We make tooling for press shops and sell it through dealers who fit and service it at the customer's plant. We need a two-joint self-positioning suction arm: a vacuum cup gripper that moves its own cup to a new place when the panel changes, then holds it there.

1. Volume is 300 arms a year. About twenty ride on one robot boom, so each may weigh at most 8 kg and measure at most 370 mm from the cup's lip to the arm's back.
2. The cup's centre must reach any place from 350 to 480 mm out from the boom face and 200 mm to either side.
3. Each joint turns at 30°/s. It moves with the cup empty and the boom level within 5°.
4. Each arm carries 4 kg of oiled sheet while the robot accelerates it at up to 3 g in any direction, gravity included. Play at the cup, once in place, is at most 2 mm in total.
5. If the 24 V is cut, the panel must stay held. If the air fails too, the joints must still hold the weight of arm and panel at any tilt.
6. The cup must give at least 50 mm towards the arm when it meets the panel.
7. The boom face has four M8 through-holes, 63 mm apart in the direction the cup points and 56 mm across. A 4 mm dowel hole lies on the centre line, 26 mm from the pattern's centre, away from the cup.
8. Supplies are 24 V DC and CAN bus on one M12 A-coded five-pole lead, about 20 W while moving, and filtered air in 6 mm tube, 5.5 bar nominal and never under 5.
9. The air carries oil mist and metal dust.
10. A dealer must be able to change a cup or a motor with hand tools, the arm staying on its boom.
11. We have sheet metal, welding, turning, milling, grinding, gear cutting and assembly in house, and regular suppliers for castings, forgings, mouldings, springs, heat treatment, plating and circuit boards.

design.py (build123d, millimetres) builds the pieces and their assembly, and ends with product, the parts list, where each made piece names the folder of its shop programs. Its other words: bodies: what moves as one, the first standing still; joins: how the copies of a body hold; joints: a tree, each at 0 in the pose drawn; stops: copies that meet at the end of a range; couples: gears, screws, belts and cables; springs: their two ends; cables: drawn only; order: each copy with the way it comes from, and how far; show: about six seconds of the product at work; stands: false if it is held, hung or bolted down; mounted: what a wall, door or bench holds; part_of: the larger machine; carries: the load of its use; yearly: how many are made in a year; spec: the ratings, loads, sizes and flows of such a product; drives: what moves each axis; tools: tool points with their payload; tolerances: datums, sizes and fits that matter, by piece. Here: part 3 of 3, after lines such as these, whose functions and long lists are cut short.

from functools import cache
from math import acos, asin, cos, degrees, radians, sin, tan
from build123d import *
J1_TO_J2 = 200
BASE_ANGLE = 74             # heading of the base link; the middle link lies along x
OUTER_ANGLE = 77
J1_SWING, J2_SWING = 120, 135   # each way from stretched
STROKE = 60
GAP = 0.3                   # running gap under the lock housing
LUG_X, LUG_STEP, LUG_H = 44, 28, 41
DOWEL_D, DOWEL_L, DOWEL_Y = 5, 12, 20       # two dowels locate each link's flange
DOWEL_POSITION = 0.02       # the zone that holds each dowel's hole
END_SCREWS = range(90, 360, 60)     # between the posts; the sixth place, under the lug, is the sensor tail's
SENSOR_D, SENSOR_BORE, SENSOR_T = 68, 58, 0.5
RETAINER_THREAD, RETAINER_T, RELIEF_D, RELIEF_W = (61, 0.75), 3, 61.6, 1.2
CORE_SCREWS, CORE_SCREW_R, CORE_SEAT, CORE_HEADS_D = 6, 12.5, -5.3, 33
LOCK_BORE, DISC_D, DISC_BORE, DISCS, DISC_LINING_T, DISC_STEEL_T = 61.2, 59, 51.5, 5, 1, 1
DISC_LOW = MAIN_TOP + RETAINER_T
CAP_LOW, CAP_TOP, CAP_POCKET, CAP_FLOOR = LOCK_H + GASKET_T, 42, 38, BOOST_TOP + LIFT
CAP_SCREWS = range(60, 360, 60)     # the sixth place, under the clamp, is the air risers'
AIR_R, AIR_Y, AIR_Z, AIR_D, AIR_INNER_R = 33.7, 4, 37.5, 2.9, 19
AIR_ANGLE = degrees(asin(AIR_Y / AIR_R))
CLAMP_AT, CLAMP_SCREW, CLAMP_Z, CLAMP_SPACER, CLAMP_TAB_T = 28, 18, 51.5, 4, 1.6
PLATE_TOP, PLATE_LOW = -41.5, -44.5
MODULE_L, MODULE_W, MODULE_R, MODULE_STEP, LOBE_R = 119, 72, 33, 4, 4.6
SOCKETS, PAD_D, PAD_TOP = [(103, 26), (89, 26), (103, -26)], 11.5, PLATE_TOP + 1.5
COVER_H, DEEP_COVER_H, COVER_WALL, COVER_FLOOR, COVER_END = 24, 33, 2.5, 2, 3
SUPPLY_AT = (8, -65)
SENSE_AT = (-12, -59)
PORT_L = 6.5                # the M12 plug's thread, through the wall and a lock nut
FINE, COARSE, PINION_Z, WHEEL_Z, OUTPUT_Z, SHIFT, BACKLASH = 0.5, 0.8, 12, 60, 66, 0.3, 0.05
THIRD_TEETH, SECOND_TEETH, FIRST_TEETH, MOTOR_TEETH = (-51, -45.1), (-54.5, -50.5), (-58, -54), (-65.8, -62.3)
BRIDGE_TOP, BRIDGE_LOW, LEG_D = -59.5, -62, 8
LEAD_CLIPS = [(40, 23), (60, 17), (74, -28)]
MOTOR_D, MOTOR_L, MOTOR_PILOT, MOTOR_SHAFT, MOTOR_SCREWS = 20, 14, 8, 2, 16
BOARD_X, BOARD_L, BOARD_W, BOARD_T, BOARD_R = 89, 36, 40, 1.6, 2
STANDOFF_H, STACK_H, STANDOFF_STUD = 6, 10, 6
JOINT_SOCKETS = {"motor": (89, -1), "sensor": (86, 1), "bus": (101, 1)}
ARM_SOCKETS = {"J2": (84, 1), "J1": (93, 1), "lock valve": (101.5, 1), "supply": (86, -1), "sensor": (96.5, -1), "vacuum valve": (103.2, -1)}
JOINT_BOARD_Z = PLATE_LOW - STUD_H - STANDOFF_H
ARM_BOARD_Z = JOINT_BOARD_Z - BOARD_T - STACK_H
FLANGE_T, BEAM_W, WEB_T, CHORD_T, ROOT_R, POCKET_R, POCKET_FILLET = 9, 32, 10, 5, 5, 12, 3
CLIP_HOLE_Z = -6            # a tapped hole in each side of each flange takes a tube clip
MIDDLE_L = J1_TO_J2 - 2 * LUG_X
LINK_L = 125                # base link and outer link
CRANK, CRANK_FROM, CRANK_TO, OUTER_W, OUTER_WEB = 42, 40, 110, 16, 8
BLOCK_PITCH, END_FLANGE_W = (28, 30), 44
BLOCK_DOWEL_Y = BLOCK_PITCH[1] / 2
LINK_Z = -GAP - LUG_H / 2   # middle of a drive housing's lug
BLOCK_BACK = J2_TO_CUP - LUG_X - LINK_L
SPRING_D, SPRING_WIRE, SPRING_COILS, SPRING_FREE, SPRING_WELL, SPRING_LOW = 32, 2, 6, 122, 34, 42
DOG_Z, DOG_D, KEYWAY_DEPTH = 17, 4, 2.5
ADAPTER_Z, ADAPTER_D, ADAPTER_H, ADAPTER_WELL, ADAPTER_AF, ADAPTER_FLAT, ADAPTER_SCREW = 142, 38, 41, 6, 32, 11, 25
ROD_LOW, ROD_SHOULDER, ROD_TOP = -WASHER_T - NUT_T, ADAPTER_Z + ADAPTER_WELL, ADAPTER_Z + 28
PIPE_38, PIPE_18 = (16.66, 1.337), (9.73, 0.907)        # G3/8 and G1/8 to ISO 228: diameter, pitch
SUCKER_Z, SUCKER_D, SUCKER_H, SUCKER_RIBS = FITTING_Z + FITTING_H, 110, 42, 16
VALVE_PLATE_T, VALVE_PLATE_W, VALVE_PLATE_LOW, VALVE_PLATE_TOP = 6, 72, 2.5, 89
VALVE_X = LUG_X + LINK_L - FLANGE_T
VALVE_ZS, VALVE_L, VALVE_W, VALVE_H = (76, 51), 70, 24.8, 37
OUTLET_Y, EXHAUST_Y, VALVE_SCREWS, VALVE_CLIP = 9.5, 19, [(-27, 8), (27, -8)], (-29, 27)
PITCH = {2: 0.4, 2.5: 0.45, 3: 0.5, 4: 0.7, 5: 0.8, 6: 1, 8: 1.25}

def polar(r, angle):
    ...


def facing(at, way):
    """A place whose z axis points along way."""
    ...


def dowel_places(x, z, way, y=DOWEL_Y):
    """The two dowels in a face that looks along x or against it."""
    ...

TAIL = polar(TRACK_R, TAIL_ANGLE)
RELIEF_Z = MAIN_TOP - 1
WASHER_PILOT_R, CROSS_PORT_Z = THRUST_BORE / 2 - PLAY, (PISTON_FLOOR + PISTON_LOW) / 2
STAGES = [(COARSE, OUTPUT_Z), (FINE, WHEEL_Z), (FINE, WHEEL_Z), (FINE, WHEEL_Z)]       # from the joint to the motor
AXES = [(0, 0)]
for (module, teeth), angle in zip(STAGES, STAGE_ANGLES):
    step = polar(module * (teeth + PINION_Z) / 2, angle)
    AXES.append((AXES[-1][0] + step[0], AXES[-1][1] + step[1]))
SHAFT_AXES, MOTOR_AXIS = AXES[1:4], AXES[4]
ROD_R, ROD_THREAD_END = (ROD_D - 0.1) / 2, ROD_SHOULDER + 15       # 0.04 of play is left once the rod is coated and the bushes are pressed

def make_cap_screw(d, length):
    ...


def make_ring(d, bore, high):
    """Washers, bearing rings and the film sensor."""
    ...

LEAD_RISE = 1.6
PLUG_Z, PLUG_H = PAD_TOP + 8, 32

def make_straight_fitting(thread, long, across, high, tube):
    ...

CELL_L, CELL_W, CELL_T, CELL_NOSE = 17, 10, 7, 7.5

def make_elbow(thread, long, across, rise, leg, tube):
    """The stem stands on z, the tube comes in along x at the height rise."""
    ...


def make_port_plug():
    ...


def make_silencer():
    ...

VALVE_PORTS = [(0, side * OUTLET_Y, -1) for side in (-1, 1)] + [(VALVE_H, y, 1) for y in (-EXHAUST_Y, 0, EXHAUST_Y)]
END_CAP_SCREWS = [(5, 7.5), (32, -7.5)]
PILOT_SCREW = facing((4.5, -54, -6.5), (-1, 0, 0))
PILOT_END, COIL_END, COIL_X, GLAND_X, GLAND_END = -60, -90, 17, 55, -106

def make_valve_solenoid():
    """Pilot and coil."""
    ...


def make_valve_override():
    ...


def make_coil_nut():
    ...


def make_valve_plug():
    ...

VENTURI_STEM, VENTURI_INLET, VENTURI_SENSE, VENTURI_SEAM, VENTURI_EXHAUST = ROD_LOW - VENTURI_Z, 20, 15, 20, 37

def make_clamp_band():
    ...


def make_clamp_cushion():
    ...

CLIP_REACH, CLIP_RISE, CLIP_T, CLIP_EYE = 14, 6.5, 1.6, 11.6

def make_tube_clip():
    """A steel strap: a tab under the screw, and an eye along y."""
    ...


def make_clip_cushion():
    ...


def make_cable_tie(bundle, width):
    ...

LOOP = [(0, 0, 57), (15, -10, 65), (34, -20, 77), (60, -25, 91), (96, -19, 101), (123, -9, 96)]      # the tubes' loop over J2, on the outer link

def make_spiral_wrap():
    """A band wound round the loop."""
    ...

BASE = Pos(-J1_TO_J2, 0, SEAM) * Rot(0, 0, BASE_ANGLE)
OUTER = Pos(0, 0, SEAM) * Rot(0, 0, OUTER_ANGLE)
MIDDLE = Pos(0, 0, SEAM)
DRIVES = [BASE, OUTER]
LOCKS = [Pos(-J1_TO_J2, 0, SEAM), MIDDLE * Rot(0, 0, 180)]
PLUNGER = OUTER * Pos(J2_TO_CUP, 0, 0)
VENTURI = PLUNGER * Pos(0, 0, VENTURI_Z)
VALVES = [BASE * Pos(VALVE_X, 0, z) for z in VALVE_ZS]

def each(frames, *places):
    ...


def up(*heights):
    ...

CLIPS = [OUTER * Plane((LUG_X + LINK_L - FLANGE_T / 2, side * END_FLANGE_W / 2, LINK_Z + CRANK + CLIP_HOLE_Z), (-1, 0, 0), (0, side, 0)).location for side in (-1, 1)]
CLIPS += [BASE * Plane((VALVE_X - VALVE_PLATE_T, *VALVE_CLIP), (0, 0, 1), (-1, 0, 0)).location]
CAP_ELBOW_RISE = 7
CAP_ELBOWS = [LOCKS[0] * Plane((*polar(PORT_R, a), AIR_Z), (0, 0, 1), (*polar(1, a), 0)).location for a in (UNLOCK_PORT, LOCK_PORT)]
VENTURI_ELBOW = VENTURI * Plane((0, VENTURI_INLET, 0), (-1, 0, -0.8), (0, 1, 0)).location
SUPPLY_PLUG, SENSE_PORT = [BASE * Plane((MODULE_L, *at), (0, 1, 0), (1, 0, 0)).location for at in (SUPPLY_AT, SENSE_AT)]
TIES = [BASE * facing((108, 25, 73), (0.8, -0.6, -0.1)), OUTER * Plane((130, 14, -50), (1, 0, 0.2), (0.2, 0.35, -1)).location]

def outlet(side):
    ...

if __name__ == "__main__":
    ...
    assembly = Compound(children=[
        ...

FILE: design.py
        *[p * make_cap_screw(2.5, 8) for p in each(VALVES, *[facing((x, VALVE_L / 2 + 3.5, z), (0, 1, 0)) for x, z in END_CAP_SCREWS])],  # Valve end screw
        *[p * make_valve_solenoid() for p in VALVES],  # Valve solenoid
        *[p * make_valve_override() for p in VALVES],  # Valve override
        *[p * make_cap_screw(2.5, 8) for p in each(VALVES, PILOT_SCREW)],  # Pilot screw
        *[p * make_coil_nut() for p in VALVES],  # Coil nut
        *[p * make_valve_plug() for p in VALVES],  # Valve plug
        *[p * make_cap_screw(3, 40) for p in each(VALVES, *[facing((VALVE_H - 2, y, z), (1, 0, 0)) for y, z in VALVE_SCREWS])],  # Valve screw

        *[p * make_silencer() for p in each(VALVES, *[facing((VALVE_H, side * EXHAUST_Y, 0), (1, 0, 0)) for side in (-1, 1)])],  # Silencer
        *[VALVES[0] * outlet(side) * make_straight_fitting(PIPE_18[0], 6, 12, 16, 4) for side in (-1, 1)],  # Lock fitting
        *[p * make_straight_fitting(PIPE_18[0], 6, 13, 17, 6) for p in (VALVES[1] * outlet(1), VALVES[0] * facing((VALVE_H, 0, 0), (1, 0, 0)))],  # Air fitting
        VALVES[1] * outlet(-1) * make_port_plug(),  # Port plug-1
        VALVES[1] * Plane((VALVE_H, 0, 0), (0, 1, 0.6), (1, 0, 0)).location * make_elbow(PIPE_18[0], 6, 13, 15, 12, 6),  # Supply elbow-1
        *[p * make_elbow(5, 4, 8, CAP_ELBOW_RISE, 14, 4) for p in CAP_ELBOWS],  # Cap elbow
        *[p * make_clamp_band() for p in each(LOCKS, Pos(CLAMP_AT, 0, CAP_TOP))],  # Clamp band
        *[p * make_clamp_cushion() for p in each(LOCKS, Pos(CLAMP_AT, 0, CAP_TOP))],  # Clamp cushion
        *[p * make_ring(6, 3.2, CLAMP_SPACER) for p in each(LOCKS, Pos(CLAMP_AT, CLAMP_SCREW, CAP_TOP))],  # Clamp spacer
        *[p * make_cap_screw(3, 10) for p in each(LOCKS, Pos(CLAMP_AT, CLAMP_SCREW, CAP_TOP + CLAMP_SPACER + CLAMP_TAB_T))],  # Clamp screw
        *[p * make_tube_clip() for p in CLIPS],  # Tube clip
        *[p * make_clip_cushion() for p in CLIPS],  # Clip cushion
        *[p * make_cap_screw(4, 8) for p in each(CLIPS, *up(CLIP_T))],  # Clip screw
        *[p * make_cable_tie(12.6, 4) for p in TIES],  # Cable tie
        *[p * make_cable_tie(4.6, 2.5) for p in each(CAP_ELBOWS, facing((17, 0, CAP_ELBOW_RISE), (1, 0, 0)))],  # Tube tie
        OUTER * make_spiral_wrap(),  # Spiral wrap-1
    ])


# ---------------------------------------------------------------- the product
def named(piece, *numbers):
    return [f"{piece}-{n}" for n in numbers]


def of(joint, piece, count=1):
    """The copies of a piece that belong to J1 (0) or J2 (1)."""
    return named(piece, *range(joint * count + 1, (joint + 1) * count + 1))


def heading(frame, way):
    return list((frame * Pos(*way)).position - frame.position)


def spot(frame, at=(0, 0, 0)):
    return list((frame * Pos(*at)).position)


def made(material, finish, **more):
    return dict(material=material, finish=finish, **more)


def unit(name, material, finish, grams, *threads, **more):
    return dict(bought=name, material=material, finish=finish, grams=grams, **({"threads": list(threads)} if threads else {}), **more)


def thread(male, size, start, end):
    d, pitch = size if isinstance(size, tuple) else (size, PITCH[size])
    start, end = [[0, 0, p] if isinstance(p, (int, float)) else list(p) for p in (start, end)]
    return {"male": male, "d": d, "pitch": pitch, "from": start, "to": end}


AL, STEEL, ALLOY, STAINLESS = "aluminium 6061-T6", "steel C45", "alloy steel 42CrMo4", "stainless steel 304"
RED, HARD_COAT, BARE, BLACK, NICKEL = "#b5122e anodised aluminium", "#85876f anodised aluminium", "aluminium", "#1e1e20 plastic", "nickel"
M8_FINE, M12_FINE = (8, 0.75), (12, 1)
MADE = {
    **{name: made(AL, RED) for name in ("Base link", "Middle link", "Outer link", "Drive housing", "Lock housing", "Port cap", "End cap", "End plate", "Drive plate", "Valve plate")},
    **{name: made(AL, BARE) for name in ("Gear bridge", "Guide block")},
    **{name: made(ALLOY, "blackened steel") for name in ("Drive member", "Lock hub", "Output shaft", "Output gear", "Gear wheel", "Motor pinion")},
    **{name: made("case-hardening steel 16MnCr5", "blackened steel") for name in ("Third pinion", "Second pinion", "First pinion")},
    "Retainer": made(STEEL, "blackened steel", threads=[thread(True, RETAINER_THREAD, 0, RETAINER_T)]),
    "Clutch hub": made(STEEL, "blackened steel"),
    **{name: made(STAINLESS, "stainless steel") for name in ("Lock disc", "Slip disc", "Plunger spring")},
    **{name: made("phenolic laminate", "#6b4a2b plastic") for name in ("Lock lining", "Slip lining")},
    **{name: made("PET", "#d9d9d2 plastic") for name in ("Cap gasket", "Plate gasket")},
    **{name: made("acetal (POM)", "#2a2a2c plastic") for name in ("Deep cover", "Drive cover")},
    **{name: made("FR4", "green") for name in ("Joint board", "Arm board")},
    **{name: made(AL, HARD_COAT) for name in ("Pressure plate", "Back plate")},
    "First wheel": made("brass C360", "brass"),
    "Guide bush": made("phosphor bronze", "bronze"),
    "Plunger rod": made(AL, HARD_COAT, threads=[thread(True, (20, 1.5), ROD_SHOULDER + 3, ROD_THREAD_END)]),
    "Cup adapter": made(AL, BARE, threads=[thread(False, (20, 1.5), ADAPTER_WELL, ADAPTER_WELL + 16)]),
    "Cup fitting": made(AL, BARE),
    "Stop washer": made("rubber", "#c9980f rubber"),
    "Suction cup": made("rubber NBR", "black rubber"),
    "Cover gasket": made("rubber NBR, cellular", "black rubber"),
}
MADE["Lock housing"]["threads"] = [thread(False, RETAINER_THREAD, DISC_LOW, RELIEF_Z + RELIEF_W / 2)]
STANDARD = {
    # Screws in metal threads go in with thread locker; only those that turn or can't be drawn tight are listed under "joins"
    "Link screw": "ISO4762 M8x20", "Boom bolt": "ISO4762 M8x35", "Boom nut": "ISO4032 M8",
    "Boom dowel": "ISO2338 4x16", "Link dowel": "ISO2338 5x12", "Cap dowel": "ISO2338 2.5x12",
    "Lock hub screw": "ISO4762 M4x14", "Cap screw": "ISO4762 M2.5x12", "End plate screw": "ISO4762 M2.5x12", "Hub screw": "ISO4026 M4x6",
    "Post screw": "ISO4762 M3x14", "Gear screw": "ISO4762 M4x8", "Motor screw": "ISO4762 M2x5", "Bridge screw": "ISO4762 M3x20", "Board screw": "ISO4762 M3x6",
    "Lobe screw": "ISO4762 M3x35", "Corner screw": "ISO4762 M3x25", "Block screw": "ISO4762 M6x20", "Rod nut": "ISO4035 M24x1.5", "Adapter screw": "ISO4026 M5x8",
    "Valve end screw": "ISO4762 M2.5x8", "Valve screw": "ISO4762 M3x40", "Clamp screw": "ISO4762 M3x10", "Clip screw": "ISO4762 M4x8", "Pilot screw": "ISO4762 M2.5x8",
    "Link seal": "ORING 11x1.5", "Shaft seal": "ORING 11.5x1.5", "Tip seal": "ORING 6.3x1", "Piston seal": "ORING 42.5x2", "Rim seal": "ORING 48.5x2", "Riser seal": "ORING 2x1.2",
    "Shaft bearing inner": "BEARING 6800", "Shaft bearing outer": "BEARING 6800",
}
MAIN = "sealed crossed roller bearing 35 x 60 x 10"
THRUST = "needle thrust bearing AXK 3552 with two AS washers"
MOTOR = "flat brushless motor 20 mm, 24 V 5 W, 7.5 mN m, with Hall sensors"
VALVE = "5/2 solenoid valve G1/8, 10 bar, 24 V 2 W, with plug"
EJECTOR = "venturi vacuum generator G3/8 with silencer, 10 bar"
M8_LEAD, M12_INLET, CLAMP = "M8 moulded plug, 4 pins, 60 V 3 A", "M12 A-coded panel plug, 5 pins, 60 V 4 A", "cushioned clamp 12 mm"
CLIP = "cushioned stainless clip 8 mm"
UNITS = {
    "Ring sensor": unit("film ring potentiometer 68 x 58, 10 kohm, self-adhesive, with wire lead and JST SH plug", "PET", "#c9a23a plastic", 1.5),
    "Wiper": unit("sprung wiper 2.5 mm for film potentiometers", "acetal", "white plastic", 0.2),
    "Tail sleeve": unit("slit nylon sleeve 6 x 5", "PA6", "white plastic", 0.14, flexible=True),      # sprung into the 5.5 way, round the lead, once its plug has passed
    "Lead clip": unit("self-adhesive wire clip 8 x 8", "PA6", "white plastic", 0.15),
    "Seam seal": unit("spring-energised PTFE face seal 68.4 x 72.6 x 1.5", "PTFE", "#3a3a3c plastic", 1.2, flexible=True),
    "Main bearing inner": unit(MAIN, "steel", "steel", 57),
    "Main bearing outer": unit(MAIN, "steel", "steel", 73),
    "Lock hub dowel": unit("coiled spring pin ISO 8750 4 x 12", "spring steel", "blackened steel", 0.7),
    "Thrust bearing": unit(THRUST, "steel", "steel", 19),
    "Thrust washer": unit(THRUST, "steel", "steel", 9),
    "Lock spring": unit("crest-to-crest wave spring 40 x 32, 17-7PH, 400 N at 8 mm, free 14 mm", "spring steel", "steel", 21, flexible=True),
    "Slip spring": unit("wave spring 49 x 41, 230 N at 3 mm, free 4.5 mm", "spring steel", "steel", 2.4, flexible=True),
    "Shaft ring": unit("circlip DIN 471 14 x 1", "spring steel", "blackened steel", 0.7, flexible=True),
    "Drilling plug": unit("expander sealing plug 3 mm", "stainless steel", "steel", 0.13),
    "Gear washer": unit("large washer ISO 7093 M4", "steel", "zinc steel", 0.8),
    "Motor rotor": unit(MOTOR, "steel", "steel", 9),
    "Motor stator": unit(MOTOR, "steel", "blackened steel", 13, *[thread(False, 2, (s * MOTOR_SCREWS / 2, 0, 0), (s * MOTOR_SCREWS / 2, 0, 3)) for s in (-1, 1)]),
    "Gear bush": unit("flanged sintered bronze bush 3 x 5 x 3", "bronze", "bronze", 0.3),
    **{name: unit(f"hexagon standoff M3 x {h}, male and female", "brass", NICKEL, h / 4, thread(True, 3, 0, -STANDOFF_STUD), thread(False, 3, h, h - 5)) for name, h in (("Standoff", STANDOFF_H), ("Long standoff", STACK_H))},
    "M8 socket": unit("M8 panel socket, 4 pins, 60 V 3 A", "brass", NICKEL, 5, thread(True, M8_FINE, 0, -7), thread(False, (8, 1), 8, 3)),
    "M8 lock nut": unit("panel nut M8 x 0.75", "brass", NICKEL, 0.7, thread(False, M8_FINE, 0, 2)),
    "M12 lock nut": unit("panel nut M12 x 1", "brass", NICKEL, 1.3, thread(False, M12_FINE, 0, 2.5)),
    "M8 plug nut": unit(M8_LEAD, "brass", NICKEL, 4, thread(True, (8, 1), 0, -4.5)),
    "M8 plug": unit(M8_LEAD, "TPU", BLACK, 3),
    "Blank plug": unit("blanking plug M8 x 0.75", "PA6", BLACK, 0.6, thread(True, M8_FINE, 0, -5)),
    "M12 plug": unit(M12_INLET, "brass", NICKEL, 14, thread(True, M12_FINE, 0, -PORT_L)),
    "M12 insert": unit(M12_INLET, "PA6", "#e0b400 plastic", 1),
    "Vacuum sensor": unit("miniature vacuum sensor -1 to 0 bar, 24 V, output 1 to 5 V, M5", "PBT", BLACK, 4, thread(True, 5, 0, CELL_NOSE)),
    "Sensor fitting": unit("push-in fitting M5 female, 4 mm, 10 bar", "brass", NICKEL, 6, thread(False, 5, 0, 6)),
    "Dog screw": unit("dog point set screw ISO 4028 M6x12", "steel", "blackened steel", 2, thread(True, 6, 0, -9)),
    "Nipple": unit("hexagon nipple R3/8", "steel", "zinc steel", 45, thread(True, PIPE_38, 4, 19), thread(True, PIPE_38, -4, -19)),
    "Venturi": unit(EJECTOR, "aluminium", BARE, 95, thread(True, PIPE_38, 14, VENTURI_STEM + 8), thread(False, PIPE_18, (0, VENTURI_INLET, 0), (0, 12, 0)),
                    thread(False, 5, (-VENTURI_SENSE, 0, 0), (6 - VENTURI_SENSE, 0, 0))),
    "Venturi silencer": unit(EJECTOR, "HDPE", BLACK, 2),
    "Venturi elbow": unit("swivel push-in elbow G1/8, 6 mm, 10 bar", "brass", NICKEL, 18, thread(True, PIPE_18, 0, -6)),
    "Sense fitting": unit("push-in fitting M5, 4 mm, 10 bar", "brass", NICKEL, 4, thread(True, 5, 0, -4)),
    "Valve body": unit(VALVE, "aluminium", "#9a9ea3 paint", 150, *[thread(False, PIPE_18, (x, y, 0), (x - 8 * way, y, 0)) for x, y, way in VALVE_PORTS],
                       *[thread(False, 2.5, (x, VALVE_L / 2, z), (x, VALVE_L / 2 - 5.5, z)) for x, z in END_CAP_SCREWS]),
    "Valve end": unit(VALVE, "PA6-GF30", BLACK, 10),
    "Valve solenoid": unit(VALVE, "PA6-GF30", BLACK, 95, thread(True, 6, (COIL_X, COIL_END, 0), (COIL_X, COIL_END - 6.5, 0)),
                           thread(False, 2.5, spot(PILOT_SCREW), spot(PILOT_SCREW, (0, 0, -10)))),
    "Valve override": unit(VALVE, "acetal", "#d01c1c plastic", 0.3),
    "Coil nut": unit(VALVE, "steel", "zinc steel", 4, thread(False, 6, (COIL_X, COIL_END, 0), (COIL_X, COIL_END - 7, 0))),
    "Valve plug": unit(VALVE, "PA6-GF30", BLACK, 22),
    "Silencer": unit("sintered bronze silencer G1/8", "bronze", "#d2a055 paint", 11, thread(True, PIPE_18, 0, -6)),
    "Lock fitting": unit("push-in fitting G1/8, 4 mm, 10 bar", "brass", NICKEL, 10, thread(True, PIPE_18, 0, -6)),
    "Air fitting": unit("push-in fitting G1/8, 6 mm, 10 bar", "brass", NICKEL, 11, thread(True, PIPE_18, 0, -6)),
    "Port plug": unit("hexagon socket plug G1/8", "brass", NICKEL, 9, thread(True, PIPE_18, 0, -6)),
    "Supply elbow": unit("short swivel push-in elbow G1/8, 6 mm, 10 bar", "brass", NICKEL, 16, thread(True, PIPE_18, 0, -6)),
    "Cap elbow": unit("swivel push-in elbow M5 with sealing washer, 4 mm, 10 bar", "PBT", BLACK, 4, thread(True, 5, 0, -4)),
    "Clamp spacer": unit("round spacer 6 x 3.2 x 4", "aluminium", BARE, 0.22),
    "Clamp band": unit(CLAMP, "steel", "#c2a64b paint", 4),
    "Clamp cushion": unit(CLAMP, "rubber EPDM", "black rubber", 3),
    "Tube clip": unit(CLIP, "stainless steel", "stainless steel", 2.5),
    "Clip cushion": unit(CLIP, "silicone", "white plastic", 1),
    "Cable tie": unit("cable tie 4 mm", "PA6", BLACK, 0.4),
    "Tube tie": unit("cable tie 2.5 mm", "PA6", "white plastic", 0.1),
    "Spiral wrap": unit("spiral wrap 15 mm", "LDPE", "#eceff2 plastic", 5, flexible=True),
}


def drive_side(j):
    return sum((of(j, piece, n) for piece, n in (
        ("Drive housing", 1), ("Ring sensor", 1), ("Main bearing inner", 1), ("Lock hub", 1), ("Lock hub dowel", 3), ("Lock hub screw", CORE_SCREWS), ("Thrust bearing", 1), ("Lock disc", DISCS),
        ("Shaft bearing outer", 2), ("Plate gasket", 1), ("End plate", 1), ("End plate screw", len(END_SCREWS)), ("Drive plate", 1), ("Post screw", 2), ("Tail sleeve", 1), ("Motor stator", 1),
        ("Motor screw", 2), ("Gear bush", 6), ("Gear bridge", 1), ("Bridge screw", 3), ("Lead clip", 3), ("Standoff", 3), ("Joint board", 1), ("Board screw", 3), ("Lobe screw", 3),
        ("Corner screw", 2), ("Cover gasket", 1), ("Link screw", 4), ("Link dowel", 2))), [])


def lock_side(j):
    return sum((of(j, piece, n) for piece, n in (
        ("Lock housing", 1), ("Wiper", 1), ("Seam seal", 1), ("Main bearing outer", 1), ("Retainer", 1), ("Thrust washer", 1), ("Drive member", 1), ("Shaft seal", 2), ("Tip seal", 1),
        ("Lock lining", DISCS + 1), ("Pressure plate", 1), ("Piston seal", 1), ("Rim seal", 1), ("Lock spring", 1), ("Back plate", 1), ("Shaft ring", 1), ("Cap gasket", 1), ("Riser seal", 2),
        ("Cap dowel", 1), ("Drilling plug", 2), ("Slip lining", 2), ("Slip disc", 3), ("Slip spring", 1), ("Clutch hub", 1), ("Hub screw", 1), ("Output shaft", 1), ("Shaft bearing inner", 2),
        ("Output gear", 1), ("Gear washer", 1), ("Gear screw", 1), ("Link seal", 2), ("Cap screw", len(CAP_SCREWS)), ("Clamp spacer", 1), ("Clamp band", 1), ("Clamp cushion", 1), ("Clamp screw", 1))),
        of(j + 2, "Link screw", 4) + of(j + 2, "Link dowel", 2))


CAPS, COVERS = ["Port cap-1", "End cap-1"], ["Deep cover-1", "Drive cover-1"]
CARRIERS = ["base", "outer"]        # the body that carries each joint's drive
SHAFTS = ["third shaft", "second shaft", "first shaft", "rotor"]


def train(j):
    """For each turning body of a drive, from the joint to the motor: its pinion, and the wheel or rotor on it."""
    n = j + 1
    return [(f"Third pinion-{n}", f"Gear wheel-{n}"), (f"Second pinion-{n}", f"Gear wheel-{n + 2}"), (f"First pinion-{n}", f"First wheel-{n}"), (f"Motor pinion-{n}", f"Motor rotor-{n}")]


def couples(j):
    wheels = [f"Output gear-{j + 1}"] + [wheel for _, wheel in train(j)]
    joints = [f"J{j + 1}"] + [f"J{j + 1} {shaft}" for shaft in SHAFTS]
    sense = [-1 if j == 0 else 1, -1, -1, -1]       # J2's drive travels round its output gear
    return [{"follows": joints[k + 1], "drive": joints[k], "ratio": sense[k] * STAGES[k][1] / PINION_Z, "between": [train(j)[k][0], wheels[k]]} for k in range(4)]


def joint_joins(j):
    one = lambda piece: f"{piece}-{j + 1}"
    return [[one("Ring sensor"), one("Drive housing"), "glue"], [one("Cover gasket"), one("Drive plate"), "glue"], [one("Wiper"), one("Lock housing"), "glue"], *[[clip, one("Drive plate"), "glue"] for clip in of(j, "Lead clip", 3)],
            *[[pin, one(piece), "press"] for piece, pins in (("Drive housing", of(j, "Link dowel", 2) + of(j, "Lock hub dowel", 3)), ("Lock housing", [one("Cap dowel"), *of(j + 2, "Link dowel", 2)]),
                                                             ("Lock hub", of(j, "Lock hub dowel", 3))) for pin in pins],
            [one("Drive member"), CAPS[j], "press"], *[[one("Output shaft"), one(piece), "press"] for piece in ("Clutch hub", "Output gear")],
            *[[plug, CAPS[j], "press"] for plug in of(j, "Drilling plug", 2)],
            [one("Tail sleeve"), one("Drive plate"), "press"], *[[ring, one("End plate"), "press"] for ring in of(j, "Shaft bearing outer", 2)],
            *[[bush, one("Drive plate" if k < 3 else "Gear bridge"), "press"] for k, bush in enumerate(of(j, "Gear bush", 6))],
            *[[pinion, wheel, "press"] for pinion, wheel in train(j)[:3]],
            [one("Hub screw"), one("Clutch hub"), "glue"], [one("Gear screw"), one("Output shaft"), "glue"], [one("Retainer"), one("Lock housing"), "glue"],      # thread locker
            [*train(j)[3], "glue"]]     # retaining compound spares the motor's bearings a press


def put(copies, way=None, travel=None):
    step = {"put": [copies] if isinstance(copies, str) else copies}
    return step if way is None else {**step, "from": list(way), "travel": travel}


def aside(name, steps, way, travel):
    """Built on the bench, then fitted as one."""
    return [{"group": name, "steps": steps}, put("@" + name, way, travel)]


ABOVE, BELOW = (0, 0, 1), (0, 0, -1)


def core_order(j):
    """A joint without its drive module."""
    one, some, tag = (lambda piece: f"{piece}-{j + 1}"), (lambda piece, n: of(j, piece, n)), f"J{j + 1} "
    linings, discs, slip_linings, slip_discs = some("Lock lining", DISCS + 1), some("Lock disc", DISCS), some("Slip lining", 2), some("Slip disc", 3)
    return [
        put(one("Drive housing")), put(some("Link dowel", 2), heading(DRIVES[j], (1, 0, 0)), 10), put(one("Ring sensor"), ABOVE, 10),
        *aside(tag + "lock housing", [
            put(one("Lock housing")), put(of(j + 2, "Link dowel", 2), heading(LOCKS[j], (1, 0, 0)), 10), put(one("Cap dowel"), ABOVE, 18), put([one("Wiper"), one("Seam seal")], BELOW, 10),
            put([one("Main bearing inner"), one("Main bearing outer")], ABOVE, 45), put(one("Retainer"), ABOVE, 40),
            *aside(tag + "lock hub", [put(one("Lock hub")), put(some("Lock hub dowel", 3), BELOW, 10)], ABOVE, 50)], ABOVE, 25),
        put(some("Lock hub screw", CORE_SCREWS), BELOW, 55), put([one("Thrust bearing"), one("Thrust washer")], BELOW, 40),
        *aside(tag + "drive member", [put(one("Drive member")), put(some("Shaft seal", 2) + [one("Tip seal")], ABOVE, 40)], BELOW, 85),
        *[put(disc, ABOVE, 30) for pair in zip(linings, discs) for disc in pair], put(linings[-1], ABOVE, 20),
        *aside(tag + "piston", [put(one("Pressure plate")), put(one("Piston seal"), BELOW, 10), put(one("Rim seal"), ABOVE, 10)], ABOVE, 30),
        *[put(one(piece), ABOVE, 22) for piece in ("Lock spring", "Back plate", "Shaft ring", "Cap gasket")], put(some("Riser seal", 2), ABOVE, 15),
        *aside(tag + "cap", [put(CAPS[j]), *[put(plug, heading(LOCKS[j], (*polar(1, a), 0)), 6) for plug, a in zip(some("Drilling plug", 2), (-AIR_ANGLE, AIR_ANGLE))]], ABOVE, 22),
        put(some("Cap screw", len(CAP_SCREWS)), ABOVE, 20),
        # The slip clutch is stacked on its hub in plain view; the cup's slots then lead the linings' tabs in
        *aside(tag + "end plate", [put(one("End plate")), *[put(list(rings), ABOVE, 18) for rings in zip(some("Shaft bearing inner", 2), some("Shaft bearing outer", 2))],
                                   put(one("Output shaft"), BELOW, 35), put(one("Clutch hub"), ABOVE, 22), put(one("Hub screw"), heading(LOCKS[j], (0, 1, 0)), 12),
                                   *[put(disc, ABOVE, 20) for disc in (one("Plate gasket"), slip_discs[2], one("Slip spring"), slip_discs[1], slip_linings[1], slip_discs[0], slip_linings[0])]], BELOW, 32),
        put(some("End plate screw", len(END_SCREWS)), BELOW, 20),
    ]


def module_order(j):
    """It goes on after the links, whose lower screws its sockets would hide."""
    one, some, tag = (lambda piece: f"{piece}-{j + 1}"), (lambda piece, n: of(j, piece, n)), f"J{j + 1} "
    bushes, gears, sockets = some("Gear bush", 6), train(j), [(1, 2, 3), (4,)][j]
    return [
        *aside(tag + "drive plate", [put(one("Drive plate")), put(bushes[:3] + some("Lead clip", 3), BELOW, 8), put(named("M8 socket", *sockets) + named("Blank plug", 1, 2) * j, ABOVE, 12),
                                     put(named("M8 lock nut", *sockets), BELOW, 8), put(one("Cover gasket"), BELOW, 10)], BELOW, 30),
        put(some("Post screw", 2) + [one("Tail sleeve")], BELOW, 20), *[put(one(piece), BELOW, 15) for piece in ("Output gear", "Gear washer", "Gear screw")],
        *[step for name, (pinion, wheel) in zip(SHAFTS[:2], gears) for step in aside(tag + name, [put(pinion), put(wheel, BELOW, 15)], BELOW, 25)],
        *aside(tag + "bridge", [put(one("Gear bridge")), put(bushes[3:], ABOVE, 22), put(gears[2][0], ABOVE, 25), put(gears[2][1], BELOW, 8),
                                *aside(tag + "motor", [put([one("Motor stator"), one("Motor rotor")]), put(one("Motor pinion"), BELOW, 8)], ABOVE, 25),
                                put(some("Motor screw", 2), BELOW, 10)], BELOW, 25),
        put(some("Bridge screw", 3), BELOW, 25), put(some("Standoff", 3), BELOW, 15), put(one("Joint board"), BELOW, 15),
        *([put(named("Long standoff", 1, 2, 3), BELOW, 15), put("Arm board-1", BELOW, 15)] if j == 0 else []), put(some("Board screw", 3), BELOW, 15),
        *(aside("deep cover", [put(COVERS[0]), put(["M12 plug-1", "M12 insert-1"], ALONG_BASE, 15), put(["M12 lock nut-1", "Vacuum sensor-1"], BACK_BASE, 12),
                               put("Sensor fitting-1", ALONG_BASE, 10)], BELOW, 40) if j == 0 else [put(COVERS[1], BELOW, 30)]),
        put(some("Lobe screw", 3) + some("Corner screw", 2), BELOW, 50),
    ]


ALONG_BASE, BACK_BASE, LEFT_BASE, ALONG_OUTER, BACK_OUTER, LEFT_OUTER, RIGHT_OUTER = (
    [heading(BASE, way) for way in ((1, 0, 0), (-1, 0, 0), (0, 1, 0))] + [heading(OUTER, way) for way in ((1, 0, 0), (-1, 0, 0), (0, 1, 0), (0, -1, 0))])
VALVE_PARTS = ("Valve body", "Valve end", "Valve solenoid", "Valve override", "Coil nut", "Valve plug")
ORDER = [
    put("Base link-1"), put("Boom dowel-1", ALONG_BASE, 12), put(named("Boom bolt", 1, 2), BACK_BASE, 38), put(named("Boom nut", 1, 3), ALONG_BASE, 30),
    *aside("J1", core_order(0), BACK_BASE, 30), put(of(0, "Link screw", 4), ALONG_BASE, 22),
    *aside("middle link", [put("Middle link-1"), put(of(0, "Link seal", 2), (-1, 0, 0), 5), put(of(1, "Link seal", 2), (1, 0, 0), 5)], (1, 0, 0), 30),
    put(of(2, "Link screw", 4), (1, 0, 0), 22),
    *aside("J2", core_order(1), (1, 0, 0), 60), put(of(3, "Link screw", 4), (-1, 0, 0), 22),
    put("Outer link-1", ALONG_OUTER, 30), put(of(1, "Link screw", 4), ALONG_OUTER, 22),
    *module_order(0), *module_order(1),
    *aside("plunger", [
        put("Guide block-1"), put(of(4, "Link dowel", 2), BACK_OUTER, 10), put("Guide bush-1", BELOW, 20), put("Guide bush-2", ABOVE, 25),
        *aside("rod", [put("Plunger rod-1"), put("Cup adapter-1", ABOVE, 35), put("Adapter screw-1", LEFT_OUTER, 12), put("Plunger spring-1", BELOW, 170)], ABOVE, 75),
        put("Dog screw-1", ALONG_OUTER, 18), put("Stop washer-1", BELOW, 22), put("Rod nut-1", BELOW, 16),
        *aside("venturi", [put(["Venturi-1", "Venturi silencer-1"]), put("Venturi elbow-1", LEFT_OUTER, 12), put("Sense fitting-1", BACK_OUTER, 10)], BELOW, 12),
        put("Nipple-1", ABOVE, 15), *aside("cup", [put("Cup fitting-1"), {"put": ["Suction cup-1"], "in_place": "poured"}], ABOVE, 12)], ALONG_OUTER, 40),
    put(named("Block screw", 1, 2, 3, 4), BACK_OUTER, 22),
    *aside("valves", [
        put("Valve plate-1"),
        *[step for v in (0, 1) for step in aside(f"valve {v + 1}", [put([f"{part}-{v + 1}" for part in VALVE_PARTS]), put(of(v, "Valve end screw", 2), LEFT_BASE, 14),
                                                                 put(f"Pilot screw-{v + 1}", BACK_BASE, 14)], ALONG_BASE, 20)],
        put(named("Valve screw", 1, 2, 3, 4), ALONG_BASE, 48), put(["Air fitting-2", "Supply elbow-1"], ALONG_BASE, 12), put(named("Silencer", 1, 2, 3, 4), ALONG_BASE, 30),
        put(["Lock fitting-1", "Lock fitting-2", "Air fitting-1", "Port plug-1"], BACK_BASE, 16), put(["Tube clip-3", "Clip cushion-3"], BACK_BASE, 10), put("Clip screw-3", BACK_BASE, 12)], ABOVE, 30),
    put(named("Boom bolt", 3, 4), BACK_BASE, 38), put(named("Boom nut", 2, 4), ALONG_BASE, 25),
    *[put(f"Cap elbow-{k + 1}", heading(place, ABOVE), 10) for k, place in enumerate(CAP_ELBOWS)],
    put(named("Clamp spacer", 1, 2), ABOVE, 15), *[put([f"Clamp band-{n}", f"Clamp cushion-{n}"], ABOVE, 15) for n in (1, 2)], put(named("Clamp screw", 1, 2), ABOVE, 15),
    *[put(copies, way, 12) for n, way in ((1, RIGHT_OUTER), (2, LEFT_OUTER)) for copies in ([f"Tube clip-{n}", f"Clip cushion-{n}"], f"Clip screw-{n}")],
    *[put([f"M8 plug nut-{n}", f"M8 plug-{n}"], ABOVE, 12) for n in (1, 2, 3, 4)],
    {"put": named("Cable tie", 1, 2) + named("Tube tie", 1, 2), "in_place": "tied"}, {"put": ["Spiral wrap-1"], "in_place": "wound"},
]


def line(d, finish, *runs):
    """A cable or tube through runs of points, each on one body and in one frame. A point may bring its own direction."""
    points = [(body, Vector(spot(frame, p[:3])), Vector(heading(frame, p[3:])) if p[3:] else None) for body, frame, *run in runs for p in run]
    through = []
    for k, (body, at, way) in enumerate(points):
        before, after = points[max(k - 1, 0)][1], points[min(k + 1, len(points) - 1)][1]
        way = way or sum(((b - a).normalized() for a, b in ((before, at), (at, after)) if a != b), Vector())
        through.append([body, [round(v, 2) for v in at], [round(v, 3) for v in way.normalized()]])
    return {"d": d, "finish": finish, "through": through}


def along_middle(y, z):
    """Through both cushioned clamps, at y and z from their centres."""
    first, second = CLAMP_AT - J1_TO_J2, -CLAMP_AT
    return ("middle", MIDDLE, (first - 9, y, CLAMP_Z + z, 1, 0, 0), (first + 9, y, CLAMP_Z + z, 1, 0, 0), (-J1_TO_J2 / 2, y, CLAMP_Z + z - 3, 1, 0, 0),
            (second - 9, y, CLAMP_Z + z, 1, 0, 0), (second + 9, y, CLAMP_Z + z, 1, 0, 0))


def in_loop(y, z):
    return ("outer", OUTER, *[(px, py + y, pz + z) for px, py, pz in LOOP])


def at_socket(board_z, x, side):
    """The last two points of a lead that is plugged into a board's edge."""
    z = board_z - BOARD_T - 1.5
    return (x, side * (BOARD_W / 2 + 2), z, 0, -side, 0), (x, side * (BOARD_W / 2 - 1), z, 0, -side, 0)


def inner_lead(j, finish, *points):
    """A ribbon inside a drive module."""
    return line(1, finish, (CARRIERS[j], DRIVES[j], *points))


def module_wiring(j):
    """The motor's and the ring sensor's leads run through their clips, and over the cover's rib."""
    first, second, third = [[(x + end, y, PLATE_LOW - LEAD_RISE, 1, 0, 0) for end in (-4, 4)] for x, y in LEAD_CLIPS]
    return [
        inner_lead(j, "grey plastic", (MOTOR_AXIS[0] + 10, MOTOR_AXIS[1] - 5, BRIDGE_TOP + 2, 0.4, -0.4, 1), (64.8, -27.5, -51, 0, 0, 1), *third, (83, -28, -51, 0.2, 0, -1),
                   *at_socket(JOINT_BOARD_Z, *JOINT_SOCKETS["motor"])),
        inner_lead(j, "#c9a23a plastic", (*TAIL, -GAP - SENSOR_T, 0, 0, -1), (*TAIL, PLATE_LOW + 1, 0, 0, -1), (TAIL[0] + 2, TAIL[1] + 5, PLATE_LOW - 3, 0.3, 1, 0), *first, *second,
                   (72, 23.5, -47), (80, 27, -54), *at_socket(JOINT_BOARD_Z, *JOINT_SOCKETS["sensor"])),
    ]


def socket_lead(j, at, board_z, socket):
    """From the back of an M8 socket to a board."""
    x, side = socket
    return inner_lead(j, "red plastic", (*at, PAD_TOP - 7, 0, 0, -1), (x, side * 26.5, board_z + 1.5, 0, 0, -1), *at_socket(board_z, x, side))


def mouth(board_z, socket):
    return [(x, y, z, 0, -way, 0) for x, y, z, _, way, _ in at_socket(board_z, *socket)[::-1]]


PLUG_TOP, FITTING_X = PLUG_Z + PLUG_H, VALVE_X - 14


def valve_lead(v, socket, *between):
    x, z = VALVE_X - VALVE_PLATE_T - CLIP_RISE, VALVE_CLIP[1] + CLIP_REACH + (1.9, -1.9)[v]
    return line(3.6, "black rubber", ("base", BASE, (*socket, PLUG_TOP, 0, 0, 1), *between, (x, VALVE_CLIP[0] + 8, z, 0, -1, 0), (x, VALVE_CLIP[0] - 9, z, 0, -1, 0),
                                      (x + 3, -95, z + 3 - 2 * v), (VALVE_X + 18, -132, (z + VALVE_ZS[v]) / 2), (VALVE_X + GLAND_X - 10, -130, VALVE_ZS[v]),
                                      (VALVE_X + GLAND_X, GLAND_END, VALVE_ZS[v], 0, 1, 0)))


EYE_X, EYE_Y, EYE_Z = LUG_X + LINK_L - FLANGE_T / 2 - CLIP_REACH, END_FLANGE_W / 2 + CLIP_RISE, LINK_Z + CRANK + CLIP_HOLE_Z

# Supply: 24 V DC, 1.5 A, and the CAN bus come from the boom through the M12 plug to the arm board, behind a 2 A fuse. The cell's emergency stop cuts this rail:
#   both motors stop, the locks close, and the vacuum valve, which is open at rest, keeps the panel.
# 3.3 V, 60 mA: a regulator on each board, for its controller, bus transceiver, Hall sensors and ring sensor.
# J1 motor (0.3 A, 0.6 A peak) and ring sensor: J1's joint board (2.5 A bridge), fed by a ribbon from the arm board.
# J2 motor and ring sensor: J2's joint board, fed with 24 V and bus by the grey M8 lead.
# Lock valve and vacuum valve (2 W each): two outputs of the arm board, by the black M8 leads. Vacuum sensor: an input of the arm board.
# Air, 5.5 bar (5 bar at least), from the boom to both valves. On each the +y outlet is live at rest: the upper valve's feeds the lock tube, the lower one's the venturi.
CABLES = [
    line(4, "black plastic", ("base", BASE, (FITTING_X, -OUTLET_Y, VALVE_ZS[0], -1, 0, 0), (126, 0, 76), (106, 22, 75), (84, 42, 86)),
         ("middle", MIDDLE, (-238, 57, 109), (-242, 26, 99), (-243.5, 14, 78)), ("middle", CAP_ELBOWS[0], (20, 0, CAP_ELBOW_RISE, -1, 0, 0), (13, 0, CAP_ELBOW_RISE, -1, 0, 0))),
    line(4, "black plastic", ("base", BASE, (FITTING_X, OUTLET_Y, VALVE_ZS[0], -1, 0, 0), (128, 14, 77), (108, 26.5, 75.5), (84, 56, 76)),
         ("middle", MIDDLE, (-253, 58, 75), (-253, 25, 76), (-248, -2, 71)), ("middle", CAP_ELBOWS[1], (20, 0, CAP_ELBOW_RISE, -1, 0, 0), (13, 0, CAP_ELBOW_RISE, -1, 0, 0))),
    line(6, "clear", ("base", BASE, (FITTING_X - 1, OUTLET_Y, VALVE_ZS[1], -1, 0, 0), (126, 13, 57), (108, 26, 70), (78, 55, 86)),
         ("middle", MIDDLE, (-242, 52, 90), (-228, 24, 76), (-203, 7, 57)), along_middle(2.6, -0.6), in_loop(3.5, -0.7),
         ("outer", OUTER, (143, 8, 74), (EYE_X, EYE_Y - 2, 42), (EYE_X, EYE_Y, EYE_Z + 8, 0, 0, -1), (EYE_X, EYE_Y, EYE_Z - 8, 0, 0, -1), (134, 20, -24), (130.5, 16.3, -50), (143, 33, -72), (168, 37, -73)),
         ("plunger", VENTURI_ELBOW, (19, 0, 10, -1, 0, 0))),
    line(4, "black plastic", ("base", SENSE_PORT, (0, 0, 17, 0, 0, 1)), ("base", BASE, (148, -22, -52), (146, -42, -30), (141, -44, 5), (133, -25, 38), (120, 6, 62), (106, 21.5, 70), (78, 44, 66)),
         ("middle", MIDDLE, (-222, 34, 66), (-208, 6, 61)), along_middle(-1.3, 3.3), in_loop(-4.1, 1.9),
         ("outer", OUTER, (144, -12, 76), (EYE_X, 2 - EYE_Y, 42), (EYE_X, -EYE_Y, EYE_Z + 8, 0, 0, -1), (EYE_X, -EYE_Y, EYE_Z - 8, 0, 0, -1), (140, -16, -18), (128, 0, -36), (129, 10.8, -51), (143, 19, -66), (165, 10, -56)),
         ("plunger", VENTURI, (-VENTURI_SENSE - 12, 0, 0, 1, 0, 0))),
    line(4.5, "#3c3d40 rubber", ("base", BASE, (*SOCKETS[1], PLUG_TOP, 0, 0, 1), (86, 32, 28), (72, 45, 50)), ("middle", MIDDLE, (-232, 42, 57), (-222, 12, 53), (-200, -2, 50)), along_middle(-2.9, -1.3),
         ("outer", OUTER, (0, 4, 46), (20, -7, 54.5), (39, -18, 65), (62, -12, 63), (88, 8, 46), (101, 23, 22), (*SOCKETS[0], PLUG_TOP, 0, 0, -1))),
    valve_lead(0, SOCKETS[0], (104, 23, 24), (112, 13, 44), (134, -2, 47)),
    valve_lead(1, SOCKETS[2], (104, -22, 20), (115, -10, 35), (137, -8, 39)),
    *module_wiring(0), *module_wiring(1),
    *[socket_lead(0, at, ARM_BOARD_Z, ARM_SOCKETS[to]) for at, to in zip(SOCKETS, ("lock valve", "J2", "vacuum valve"))],
    socket_lead(1, SOCKETS[0], JOINT_BOARD_Z, JOINT_SOCKETS["bus"]),
    inner_lead(0, "red plastic", *mouth(ARM_BOARD_Z, ARM_SOCKETS["J1"]), (95, 28, -64), (98.5, 27, -58.5), *at_socket(JOINT_BOARD_Z, *JOINT_SOCKETS["bus"])),

    # Both leads from the deep cover lie in a loop on the boards' side of its rib, so that it comes off far enough to unplug them
    inner_lead(0, "red plastic", (MODULE_L - PORT_L, *SUPPLY_AT, -1, 0, 0), (109.3, 13, -67, 0, 1, -0.5), (105, 24, -73), (90, 29, -74, -1, 0, 0), (78, 20, -74), (76, 0, -74, 0, -1, 0),
               (76, -22, -74), (81, -29, -71), *at_socket(ARM_BOARD_Z, *ARM_SOCKETS["supply"])),
    inner_lead(0, "grey plastic", (MODULE_L - COVER_END - CELL_T / 2, SENSE_AT[0] - CELL_L / 2, SENSE_AT[1], -0.3, -1, 0), (109.5, -24.5, -62), (105, -27, -70), (98, -31, -74, -1, 0, 0), (84, -31, -74),
               (80, -18, -74, 0, 1, 0), (86, -8, -74, 1, 0, 0), (92, -18, -74, 0, -1, 0), (94, -27, -72.5), *at_socket(ARM_BOARD_Z, *ARM_SOCKETS["sensor"])),
]

DOWELLED = {
    "Drive housing": dowel_places(LUG_X, LINK_Z, 1),
    "Lock housing": dowel_places(LUG_X, LUG_H / 2, 1),
    "Base link": dowel_places(0, 0, -1),
    "Middle link": dowel_places(0, 0, -1) + dowel_places(MIDDLE_L, 0, 1),
    "Outer link": dowel_places(0, 0, -1) + dowel_places(LINK_L, CRANK, 1, BLOCK_DOWEL_Y),
    "Guide block": dowel_places(-BLOCK_BACK, LINK_Z + CRANK, -1, BLOCK_DOWEL_Y),
}
J1_FOLD = 180 - BASE_ANGLE      # from stretched, as drawn
product = {
    "name": "Two-joint self-positioning suction arm",
    "yearly": 300,
    "part_of": "robot boom for press-shop panels",
    "stands": False,
    "mounted": ["Base link-1"],
    "pieces": {**{name: {"folder": name.lower().replace(" ", "_"), **piece} for name, piece in MADE.items()}, **{name: {"bought": size, **({"finish": "zinc steel"} if size.startswith("ISO4762") else {})} for name, size in STANDARD.items()}, **UNITS},
    # The slip clutches turn as one with the middle link, as they do below 4 N m; the locks are drawn shut, though air lifts their plates 0.8 mm for a move
    "bodies": {
        "base": ["Base link-1"],
        "middle": ["Middle link-1", *lock_side(0), *lock_side(1), *CAPS, *named("Cap elbow", 1, 2), *named("Tube tie", 1, 2)],
        "outer": ["Outer link-1", *drive_side(1), COVERS[1], "M8 socket-4", "M8 lock nut-4", "M8 plug nut-4", "M8 plug-4", *named("Blank plug", 1, 2), "Guide block-1", *named("Block screw", 1, 2, 3, 4),
                  *of(4, "Link dowel", 2), *named("Guide bush", 1, 2), "Dog screw-1", "Plunger spring-1", *named("Tube clip", 1, 2), *named("Clip cushion", 1, 2), *named("Clip screw", 1, 2), "Cable tie-2", "Spiral wrap-1"],
        "plunger": [f"{piece}-1" for piece in ("Plunger rod", "Stop washer", "Rod nut", "Cup adapter", "Adapter screw", "Nipple", "Cup fitting", "Suction cup", "Venturi",
                                               "Venturi silencer", "Venturi elbow", "Sense fitting")],
        **{f"J{j + 1} {shaft}": list(pair) for j in (0, 1) for shaft, pair in zip(SHAFTS, train(j))},
    },
    "joins": [*joint_joins(0), *joint_joins(1), ["Boom dowel-1", "Base link-1", "press"], *[[copy, "Guide block-1", "press"] for copy in named("Guide bush", 1, 2) + of(4, "Link dowel", 2)],
              ["Dog screw-1", "Guide block-1", "glue"], ["Rod nut-1", "Plunger rod-1", "glue"],      # thread locker
              # Thread sealant keeps the vacuum in, and holds the venturi's heading
              *[[f"{male}-1", f"{female}-1", "glue"] for male, female in (("Plunger rod", "Cup adapter"), ("Adapter screw", "Cup adapter"), ("Nipple", "Cup adapter"), ("Venturi", "Plunger rod"),
                                                                         ("Vacuum sensor", "Sensor fitting"))],
              ["Suction cup-1", "Cup fitting-1", "overmould"],
              ["M12 insert-1", "M12 plug-1", "press"], ["Venturi silencer-1", "Venturi-1", "press"], *[[f"Valve override-{n}", f"Valve solenoid-{n}", "press"] for n in (1, 2)]],
    # J1 and J2 have no hard stops. With both folded the same way the outer link can reach the valves; the controller keeps it out of that corner.
    "joints": [
        {"name": "J1", "type": "hinge", "on": "base", "moves": "middle", "at": spot(BASE), "axis": ABOVE, "range": [-J1_SWING - J1_FOLD, J1_SWING - J1_FOLD]},
        {"name": "J2", "type": "hinge", "on": "middle", "moves": "outer", "at": spot(OUTER), "axis": ABOVE, "range": [-J2_SWING - OUTER_ANGLE, J2_SWING - OUTER_ANGLE]},
        {"name": "plunger", "type": "slide", "on": "outer", "moves": "plunger", "at": spot(PLUNGER, (0, 0, DOG_Z)), "axis": ABOVE, "range": [-STROKE, 0]},
        *[{"name": f"J{j + 1} {shaft}", "type": "hinge", "on": CARRIERS[j], "moves": f"J{j + 1} {shaft}", "at": spot(DRIVES[j], (*axis, FIRST_TEETH[1])), "axis": ABOVE}
          for j in (0, 1) for shaft, axis in zip(SHAFTS, AXES[1:])],
    ],
    "stops": [{"joint": "plunger", "at": 0, "between": ["Stop washer-1", "Guide block-1"]}, {"joint": "plunger", "at": -STROKE, "between": ["Plunger rod-1", "Dog screw-1"]}],
    "couples": couples(0) + couples(1),
    "springs": [{"copy": "Plunger spring-1", "from": ["outer", spot(PLUNGER, (0, 0, SPRING_LOW))], "to": ["plunger", spot(PLUNGER, (0, 0, ROD_SHOULDER))]}],
    # 7.5 mN m x 687.5 x 0.66; the slip clutch sets the peak, and the disc lock is the brake
    "drives": [{"joint": f"J{n}", "by": [f"Motor stator-{n}", f"Motor rotor-{n}"], "rated": 3.4, "peak": 4, "speed": 30, "brake": True} for n in (1, 2)],
    "tools": [{"on": "Suction cup-1", "at": spot(PLUNGER, (0, 0, SUCKER_Z + SUCKER_H)), "payload_kg": 4}],
    "tolerances": {name: {"features": [{"at": spot(hole, (0, 0, -DOWEL_L / 4)), "d": DOWEL_D, "size": "H7", "position": DOWEL_POSITION} for hole in holes]}
                   for name, holes in DOWELLED.items()},
    "cables": CABLES,
    "order": ORDER,
    "show": [{"move": {"J1": -70, "J2": -45}, "seconds": 2}, {"move": {"plunger": -10}, "seconds": 0.5}, {"move": {"plunger": 0}, "seconds": 0.5},
             {"move": {"J1": -130, "J2": -140}, "seconds": 2}, {"move": {"plunger": -45}, "seconds": 0.7}, {"move": {"plunger": 0}, "seconds": 0.7}, {"move": {"J1": 0, "J2": 0}, "seconds": 2.5}],
    "carries": [{"on": ["Suction cup-1"], "newtons": 40, "way": [0, 0, 1]}],       # the panel hangs on the cup, which points down in service
    "spec": {
        "grams": 6400,
        "volts": 24, "watts": 20,
        "flows": [
            {"of": "air", "bar": 5.5, "in": spot(VENTURI_ELBOW, (17, 0, 10)), "out": spot(VENTURI, (0, 1 - VENTURI_EXHAUST, 0)), "bore": 1.5},
            {"of": "air", "bar": 0.6, "in": spot(PLUNGER, (0, 0, SUCKER_Z + 2)), "out": spot(VENTURI, (0, 0, 6)), "bore": 4},
            # Unlock air to J2's piston, lock air to J2's cap
            {"of": "air", "bar": 5.5, "in": spot(CAP_ELBOWS[0], (12, 0, CAP_ELBOW_RISE)), "out": spot(LOCKS[1], (0, 12, CROSS_PORT_Z)), "bore": 1.5},
            {"of": "air", "bar": 5.5, "in": spot(CAP_ELBOWS[1], (12, 0, CAP_ELBOW_RISE)), "out": spot(LOCKS[1], (*polar(AIR_INNER_R, AIR_ANGLE), CAP_FLOOR + 0.2)), "bore": 1.5},
        ],
    },
}
